**Hand-over note: visit to a contract machining shop and its tool dealer**

They need a precision spring collet for ER32 collet chucks, for holding 12 mm end mills, drills and reamers. Their present collets lose accuracy, which shows up as poor finish and uneven cutter wear. The dealer would take 20,000 a year. This is a premium product: accuracy sells it, but it is still a wearing item, so cost counts after that.

**What it must fit (ISO 15488, size 32; depths from the front face)**
- Overall: 40 mm long, 33 mm largest diameter.
- Chuck socket: 8° a side, 32 mm mouth, at least 34 mm deep. The collet measures 32 mm across at 12.7 mm depth.
- Nut: M40 x 1.5 thread and a 30° a side seat. The collet's nose ends at 5.5 mm depth.
- The nut's off-centre pull-out lip needs a space 3.6 mm wide directly behind the nose, down to 29.2 mm diameter; it clears corner radii of up to 1 mm at the bottom.
- Tools: plain 12 mm h6 shanks, 45 mm long. Worn or odd shanks down to 11.5 mm must also hold.

**What it must do**
- With 110 N m on the nut, resist at least 55 N m on a 12 mm shank and 40 N m on an 11.5 mm one.
- Run-out of no more than 0.005 mm, 36 mm in front of the face, on a 12 mm shank in a good chuck.
- Run at 20,000 rpm.
- Last 7,000 clampings, including on 11.5 mm shanks, and open again by itself each time.
- Click into the nut by thumb, and come out of the chuck when the nut is undone.

**Where it works**
Cutting fluid and fine chips, wiped or blown clean at tool changes. It need not seal against coolant.

---

**1. What the nut puts into the collet**

I take a friction coefficient of 0.12 throughout. The nut's torque goes into thread lead, thread friction and seat friction: 110,000 / (0.24 + 2.7 + 3.6) mm = about 17 kN of thrust.

Both cones turn that thrust inward. With a friction angle of 6.8°, the taper gives 17 / tan 14.8° = 64 kN and the nose 17 / tan 36.8° = 23 kN. The radial forces on a 12 mm shank add up to about 87 kN. Slip torque is 0.12 x 87 kN x 6 mm = about 62 N m, against 55 asked.

The margin is small, so little of this force may be spent on bending the collet. Closing on to an 11.5 mm shank takes an estimated 14 kN. That leaves 0.12 x 73 kN x 5.75 mm = 50 N m, against 40 asked.

**2. Closing parallel: slots from both ends**

The bore must close by 0.5 mm and still hold the shank along its length.

- *Slots from one end only.* The solid end cannot close. On an 11.5 mm shank it stays 0.25 mm clear all round, so the tool is held at one end and can tip.
- *Separate jaws bonded in rubber.* They close parallel, but each jaw finds its own place in the rubber. That works against 0.005 mm of run-out.
- *Slots from each end in turn.* Each bar joins one neighbour at the front and the other at the rear, so one piece of steel becomes a closed zigzag spring. Both ends shrink together. I choose this.

**3. Twelve slots, 0.7 mm wide**

Closing by 0.5 mm takes 1.57 mm out of the circumference. Six slots are open at each end, so each narrows by 0.26 mm and 0.44 mm stays open.

Eight slots would leave only four at each end. Each would close by 0.39 mm, half as much again, and the strain in the bridges would rise about in step. From the estimate in decision 5, that takes them past yield. Sixteen slots would ease the strain, but they add a third more saw cuts and narrow the bars at the bore from 2.4 to 1.7 mm.

Even spacing also keeps the collet in balance.

**4. Slot ends shaped by the saw**

A square slot end would need spark erosion, which is slow for 240,000 slots a year. A 63 mm disc leaves an arc instead, so each bridge is long at the bore and short at the outside.

- The front slots are cut with the disc's centre 35 mm from the axis. They run out of the taper at 38.2 mm depth.
- The rear slots are cut at 36 mm. They run out of the nose 0.6 mm behind the face.
- At full depth the disc's edge reaches to 3.5 and 4.5 mm from the axis, well past the 6 mm bore radius. Near each slot's open end it cuts less deep, as decision 9 explains.
- At 35 mm, the arbor has 18.5 mm from its centre to the rim of the collet.

**5. Blunt bridges instead of feather tips**

In a straight bore the arcs would meet the wall at about 18° at the front and 23° at the rear. That leaves thin wedges of steel exactly where the bars pivot and strain most.

Two reliefs, 16 mm across and 3 mm wide, cut those wedges off. They start at 11 and 28 mm depth. The bridges are then 11 mm long at the bore at the front and 9 mm at the rear, each with a blunt end about 1 mm high. On an 11.5 mm shank I estimate about 1,000 MPa there, still to be tested.

The front relief lies behind the extraction groove, which ends at 9.1 mm, so the two do not thin the same section.

The cost is 6 mm of grip. Three lands remain, 11, 14 and 9 mm long. Less slots and chamfers they have about 1,060 mm², so the mean pressure is 87,000 / 1,060 = 82 MPa, which a hardened bore carries easily.

**6. Nose, rim and groove**

The 30° nose is both the thrust face and the lead-in when the collet is pushed past the nut's lip. It ends in a plain rim 0.2 mm wide at 33 mm diameter. Without the rim, cone and groove wall would meet in a 60° knife edge that could chip in hardening.

The taper's 8° is close to the friction angle, so it can stick in the socket. The nut must be able to pull the collet out. The groove's front wall is 1.9 mm high; a 0.5 mm root radius leaves 1.4 mm flat for the lip. The rear root can have 0.8 mm, since the lip does not pull there. A 0.6 mm bevel breaks the shoulder.

**7. Travel in the chuck**

Closing each side by 0.25 mm moves the collet 0.25 / tan 8° = 1.78 mm into the socket. Its tail then lies 27.3 + 1.78 = 29.1 mm deep, inside the 34 mm available. The taper starts at 9.7 mm depth and the socket mouth ends up at 10.9 mm, so the bevel stays outside.

**8. Steel**

The bridges need a high yield point and the cones need hardness. A case-hardened steel would put a brittle skin on the bridges. I choose 42CrMo4, which hardens through in oil at this 10.5 mm wall. Tempered near 420 °C to about 46 HRC, it yields at about 1,350 MPa. It can rust, so the finish is polished steel under a film of oil.

**9. Accurate grinding of something springy**

Cones, bore and end faces are all ground, so forging or sintering a blank saves little. I turn from bar.

The difficulty is the order of slitting and grinding. Slitting last, in hard steel, needs an abrasive disc set-up that we do not have. Slitting first leaves a spring that moves under the wheel.

The answer is to saw the soft blank but leave a tie 0.35 mm thick at the open end of each slot, inside the 0.45 mm of grinding stock in the bore. The saw is lifted there, so that it stops 5.9 mm from the axis. Both ends stay closed rings through hardening and outside grinding. The final bore grinding removes the ties.

**Making, in order**

1. Turn complete from 35 mm bar in one chucking, reliefs and groove included. Leave 0.15 mm on end faces and cones, and 0.45 mm in the bore.
2. Saw the twelve slots in one clamping in a dividing head, leaving the ties.
3. Harden in oil under protective gas, then temper.
4. Grind the end faces, then nose and taper in one holding. The groove gives the wheel its run-out.
5. Grind the bore, centred on the taper and clamped on the end faces so that nothing squeezes the spring.
6. Deburr and polish.
7. Try every collet on a bar in a master chuck. Demagnetise, wash and oil.

There are no bought parts.

**Fitting, in order**

1. Wipe collet, socket, nut and shank clean.
2. Tilt the collet, hook its groove over the deep side of the nut's lip and push it straight.
3. Start nut and collet together on the chuck.
4. Push the shank through all three lands.
5. Tighten to 110 N m and check run-out. Never tighten an empty collet: only the shank stops the closing.

**Check against the brief**

| Target | Verdict |
|---|---|
| ISO 15488 interfaces | Met but for the groove's limits: 40 mm long, 33 mm rim, 8° taper 32 mm across at 12.7 mm depth, 30° nose ending at 5.5 mm, groove 3.6 mm wide on 29.2 mm with root radii under 1 mm, at most 29.1 mm into the socket. ISO 2768-f lets the groove come out 3.55 mm wide on 29.3 mm, too tight for the lip; it needs limits of its own, at least 3.6 mm and at most 29.2 mm |
| Shanks from 12 to 11.5 mm | Met for travel: each slot keeps 0.44 mm at its open end |
| 55 N m on 12 mm | 62 N m worked out; to be tested, since it rests on friction |
| 40 N m on 11.5 mm | About 50 N m estimated; to be tested |
| 20,000 rpm | Bars of 12.4 g at about 10.7 mm radius pull outward with 7.0 kN in all. Even if all of that came off the grip, about 57 and 45 N m remain; to be tested |
| Run-out 0.005 mm | Missed on our present grinder, which holds 0.006 mm at best. From a finer one, to be tested on every piece. The bore's limit is 0.003 mm of run-out to the taper; any tilt, and the chuck's own error, add to that 36 mm out |
| 7,000 clampings, opens by itself | To be tested |
| Thumb fit, pulled out by the nut | To be tested; 20 to 60 N estimated for the snap |
| Fluid and chips | To be tested: open slots can be blown clean, but rust protection depends on the oil film |
| 20,000 a year, cost | Not met on our present bore grinder; for the rest of the route, machine times at 240,000 slots a year have yet to be worked out. Not costed |

**A bore finer than our grinder**

Our grinder holds 0.006 mm of run-out at best, so sorting its collets cannot yield a supply within the 0.003 mm limit. Before release, the bores need a grinder proven to hold both that limit and the 0.005 mm asked 36 mm out, with its cost worked out per collet. The model does not yet include this grinder or its cost.

**Weak spot still open**

- On an 11.5 mm shank the bars sit in a narrower part of the socket than their own curve fits. Their corners bear first, reach yield and bed in slightly. Full accuracy is for 12 mm h6 shanks, and the bedding-in may spoil it there too. Run-out on 12 mm must be measured again after the 7,000 clampings; if it has passed 0.005 mm, the bars' outer corners must be eased, which the model doesn't have yet.

design.py (build123d, millimetres) builds the pieces and their assembly, and ends with product, the parts list, where each made piece names the folder of its shop programs. Its other words: bodies: what moves as one, the first standing still; order: each copy with the way it comes from, and how far; stands: false if it is held, hung or bolted down; mounted: what a wall, door or bench holds; part_of: the larger machine; yearly: how many are made in a year; spec: the ratings, loads, sizes and flows of such a product; tolerances: datums, sizes and fits that matter, by piece.

FILE: design.py
"""ER32 precision spring collet for shanks of 12 to 11.5 mm.

The slots leave twelve bars joined in a zigzag spring. The chuck's nut drives it up to 1.8 into the socket,
the cones close the bore by up to 0.5, and the open end of each slot narrows by 0.26. Released, it springs back.
"""
from math import radians, sqrt, tan

from build123d import *


# The collet's axis is z. Its face lies at z = 0, and a depth is counted back from the face.
LENGTH = 40
OUTER_D = 33

# Bore for an ISO 286 h6 tool shank
BORE_D = 12
BORE_CHAMFER = 0.3

# Nose cone for the seat of an ISO 15488 ER32 nut
NOSE_ANGLE = 30
NOSE_L = 5.5
RIM_W = 0.2  # plain land at the full diameter, which snaps behind the nut's lip
EDGE_R = 0.3

# Extraction groove for the lip of that nut
GROOVE_W = 3.6
GROOVE_D = 29.2
GROOVE_FRONT_R = 0.5  # leaves a flat wall for the lip to pull on
GROOVE_REAR_R = 0.8
SHOULDER_CHAMFER = 0.6

# Taper for the socket of an ISO 15488 ER32 chuck
TAPER_ANGLE = 8
GAUGE_D = 32
GAUGE_DEPTH = 12.7
REAR_CHAMFER = 0.4

# Slots, open at the face and at the rear in turn; each ends in the arc of the slitting saw
SLOTS = 12
SLOT_W = 0.7
FRONT_SLOT_END = 38.2  # depth at which a front slot runs out of the taper
REAR_SLOT_END = 0.6  # depth at which a rear slot runs out of the nose cone
SAW_D = 63
FRONT_SAW_OFFSET = 35  # saw's centre from the axis, which sets the rear webs
REAR_SAW_OFFSET = 36  # the same for the front webs

# Two reliefs part the bore into three lands and end the webs bluntly where the bars hinge
RELIEF_D = 16
RELIEF_W = 3
RELIEF_R = 0.5
FRONT_WEB_L = 11  # at the bore
REAR_WEB_L = 9

ROLL = 54
THRUST = 17000  # newtons from the nut at 110 Nm

RIM_DEPTH = NOSE_L - RIM_W
SHOULDER_DEPTH = NOSE_L + GROOVE_W
RELIEF_DEPTHS = (FRONT_WEB_L, LENGTH - REAR_WEB_L - RELIEF_W)
AXIS_HEIGHT = OUTER_D / 2
SLOT_PITCH = 360 / SLOTS
POSE = Location((0, 0, AXIS_HEIGHT), (90, 0, ROLL))


def nose_r(depth):
    return OUTER_D / 2 - (RIM_DEPTH - depth) * tan(radians(NOSE_ANGLE))


def taper_r(depth):
    return GAUGE_D / 2 - (depth - GAUGE_DEPTH) * tan(radians(TAPER_ANGLE))


def saw_lead(offset, r):
    """How far ahead of its centre the saw cuts at radius r."""
    return sqrt((SAW_D / 2) ** 2 - (offset - r) ** 2)


def on_bar(r, depth, bar=0):
    """A point midway between two slots."""
    return list(Vector(r, 0, -depth).rotate(Axis.Z, (bar + 0.5) * SLOT_PITCH))


# Depth of the saw's centre at the closed end of a slot
FRONT_SAW_DEPTH = FRONT_SLOT_END - saw_lead(FRONT_SAW_OFFSET, taper_r(FRONT_SLOT_END))
REAR_SAW_DEPTH = REAR_SLOT_END + saw_lead(REAR_SAW_OFFSET, nose_r(REAR_SLOT_END))


def make_collet():
    with BuildPart() as collet:
        # Sleeve: face, nose cone, groove, taper and bore
        with BuildSketch(Plane.XZ) as section:
            with BuildLine():
                Polyline(
                    (BORE_D / 2, 0),
                    (nose_r(0), 0),
                    (OUTER_D / 2, -RIM_DEPTH),
                    (OUTER_D / 2, -NOSE_L),
                    (GROOVE_D / 2, -NOSE_L),
                    (GROOVE_D / 2, -SHOULDER_DEPTH),
                    (taper_r(SHOULDER_DEPTH + SHOULDER_CHAMFER) - SHOULDER_CHAMFER, -SHOULDER_DEPTH),
                    (taper_r(SHOULDER_DEPTH + SHOULDER_CHAMFER), -SHOULDER_DEPTH - SHOULDER_CHAMFER),
                    (taper_r(LENGTH - REAR_CHAMFER), REAR_CHAMFER - LENGTH),
                    (taper_r(LENGTH - REAR_CHAMFER) - REAR_CHAMFER, -LENGTH),
                    (BORE_D / 2, -LENGTH),
                    close=True,
                )
            make_face()
            fillet(section.vertices().sort_by_distance((GROOVE_D / 2, -NOSE_L))[0], GROOVE_FRONT_R)
            fillet(section.vertices().sort_by_distance((GROOVE_D / 2, -SHOULDER_DEPTH))[0], GROOVE_REAR_R)
            fillet(section.vertices().sort_by_distance((nose_r(0), 0))[0], EDGE_R)
            chamfer(section.vertices().group_by(Axis.X)[0], BORE_CHAMFER)
        revolve(axis=Axis.Z)

        # Reliefs in the bore
        with BuildSketch(Plane.XZ):
            with Locations([(BORE_D / 2, -depth - RELIEF_W / 2) for depth in RELIEF_DEPTHS]):
                RectangleRounded(RELIEF_D - BORE_D, RELIEF_W, RELIEF_R)
        revolve(axis=Axis.Z, mode=Mode.SUBTRACT)

        # Front slots
        with BuildSketch(Plane.XZ):
            with Locations((FRONT_SAW_OFFSET, -FRONT_SAW_DEPTH / 2)):
                SlotCenterToCenter(FRONT_SAW_DEPTH, SAW_D, rotation=90)
        front_slot = extrude(amount=SLOT_W / 2, both=True, mode=Mode.PRIVATE)
        with PolarLocations(0, SLOTS // 2):
            add(front_slot, mode=Mode.SUBTRACT)

        # Rear slots, midway between them
        with BuildSketch(Plane.XZ):
            with Locations((REAR_SAW_OFFSET, -(REAR_SAW_DEPTH + LENGTH) / 2)):
                SlotCenterToCenter(LENGTH - REAR_SAW_DEPTH, SAW_D, rotation=90)
        rear_slot = extrude(amount=SLOT_W / 2, both=True, mode=Mode.PRIVATE)
        with PolarLocations(0, SLOTS // 2, start_angle=SLOT_PITCH):
            add(rear_slot, mode=Mode.SUBTRACT)
    return collet.part


if __name__ == "__main__":
    collet = make_collet()
    assembly = Compound(children=[
        POSE * collet,  # Collet-1
    ])

product = {
    "name": "ER32 precision spring collet, 12 mm",
    "yearly": 20000,
    "part_of": "ER32 collet chuck",
    "stands": False,
    # Nothing bolts it down: it is wedged between the chuck's socket and nut
    "mounted": ["Collet-1"],
    "pieces": {
        "Collet": {"folder": "collet", "material": "alloy steel 42CrMo4", "finish": "polished steel"},
    },
    "bodies": {"collet": ["Collet-1"]},
    "order": [{"put": ["Collet-1"]}],
    "tolerances": {"Collet": {
        "general": "ISO 2768-fH",
        # Datum A is the taper, which seats in the chuck; B is the face
        "datums": [on_bar(GAUGE_D / 2, GAUGE_DEPTH), on_bar(nose_r(0) - 2, 0)],
        # An angle is in degrees a side. A position is the whole run-out to A; every collet is tried on a bar in a master chuck
        "features": [
            # Taper, at its gauge diameter
            {"at": on_bar(GAUGE_D / 2, GAUGE_DEPTH), "size": "js6", "angle": [-0.005, 0.005], "ra": 0.2},
            # Nose cone
            {"at": on_bar(nose_r(NOSE_L / 2), NOSE_L / 2), "size": "js9", "angle": [-0.05, 0.05], "position": 0.005, "ra": 0.2},
            # Bore, all three lands
            {"at": on_bar(BORE_D / 2, LENGTH / 2), "size": "H6", "position": 0.003, "ra": 0.2},
            # Rim
            {"at": on_bar(OUTER_D / 2, NOSE_L - RIM_W / 2), "size": "h10"},
        ],
    }},
    "spec": {
        "size": [2 * AXIS_HEIGHT, LENGTH, 2 * AXIS_HEIGHT],
        "grams": 149,
        "rpm": 20000,
        "mates": [["Collet-1", "ER32 collet"]],
        # At 110 Nm on the nut, a 12 shank slips at about 62 Nm and an 11.5 shank at about 50 Nm.
        # The nut bears on the nose cone of every bar; the 87 kN that the cones wedge on to the shank is left out
        "loads": [{"on": "Collet-1", "newtons": THRUST / SLOTS, "way": [0, 1, 0],
                   "at": list((POSE * Pos(on_bar(nose_r(NOSE_L / 2), NOSE_L / 2, bar))).position)} for bar in range(SLOTS)],
    },
}
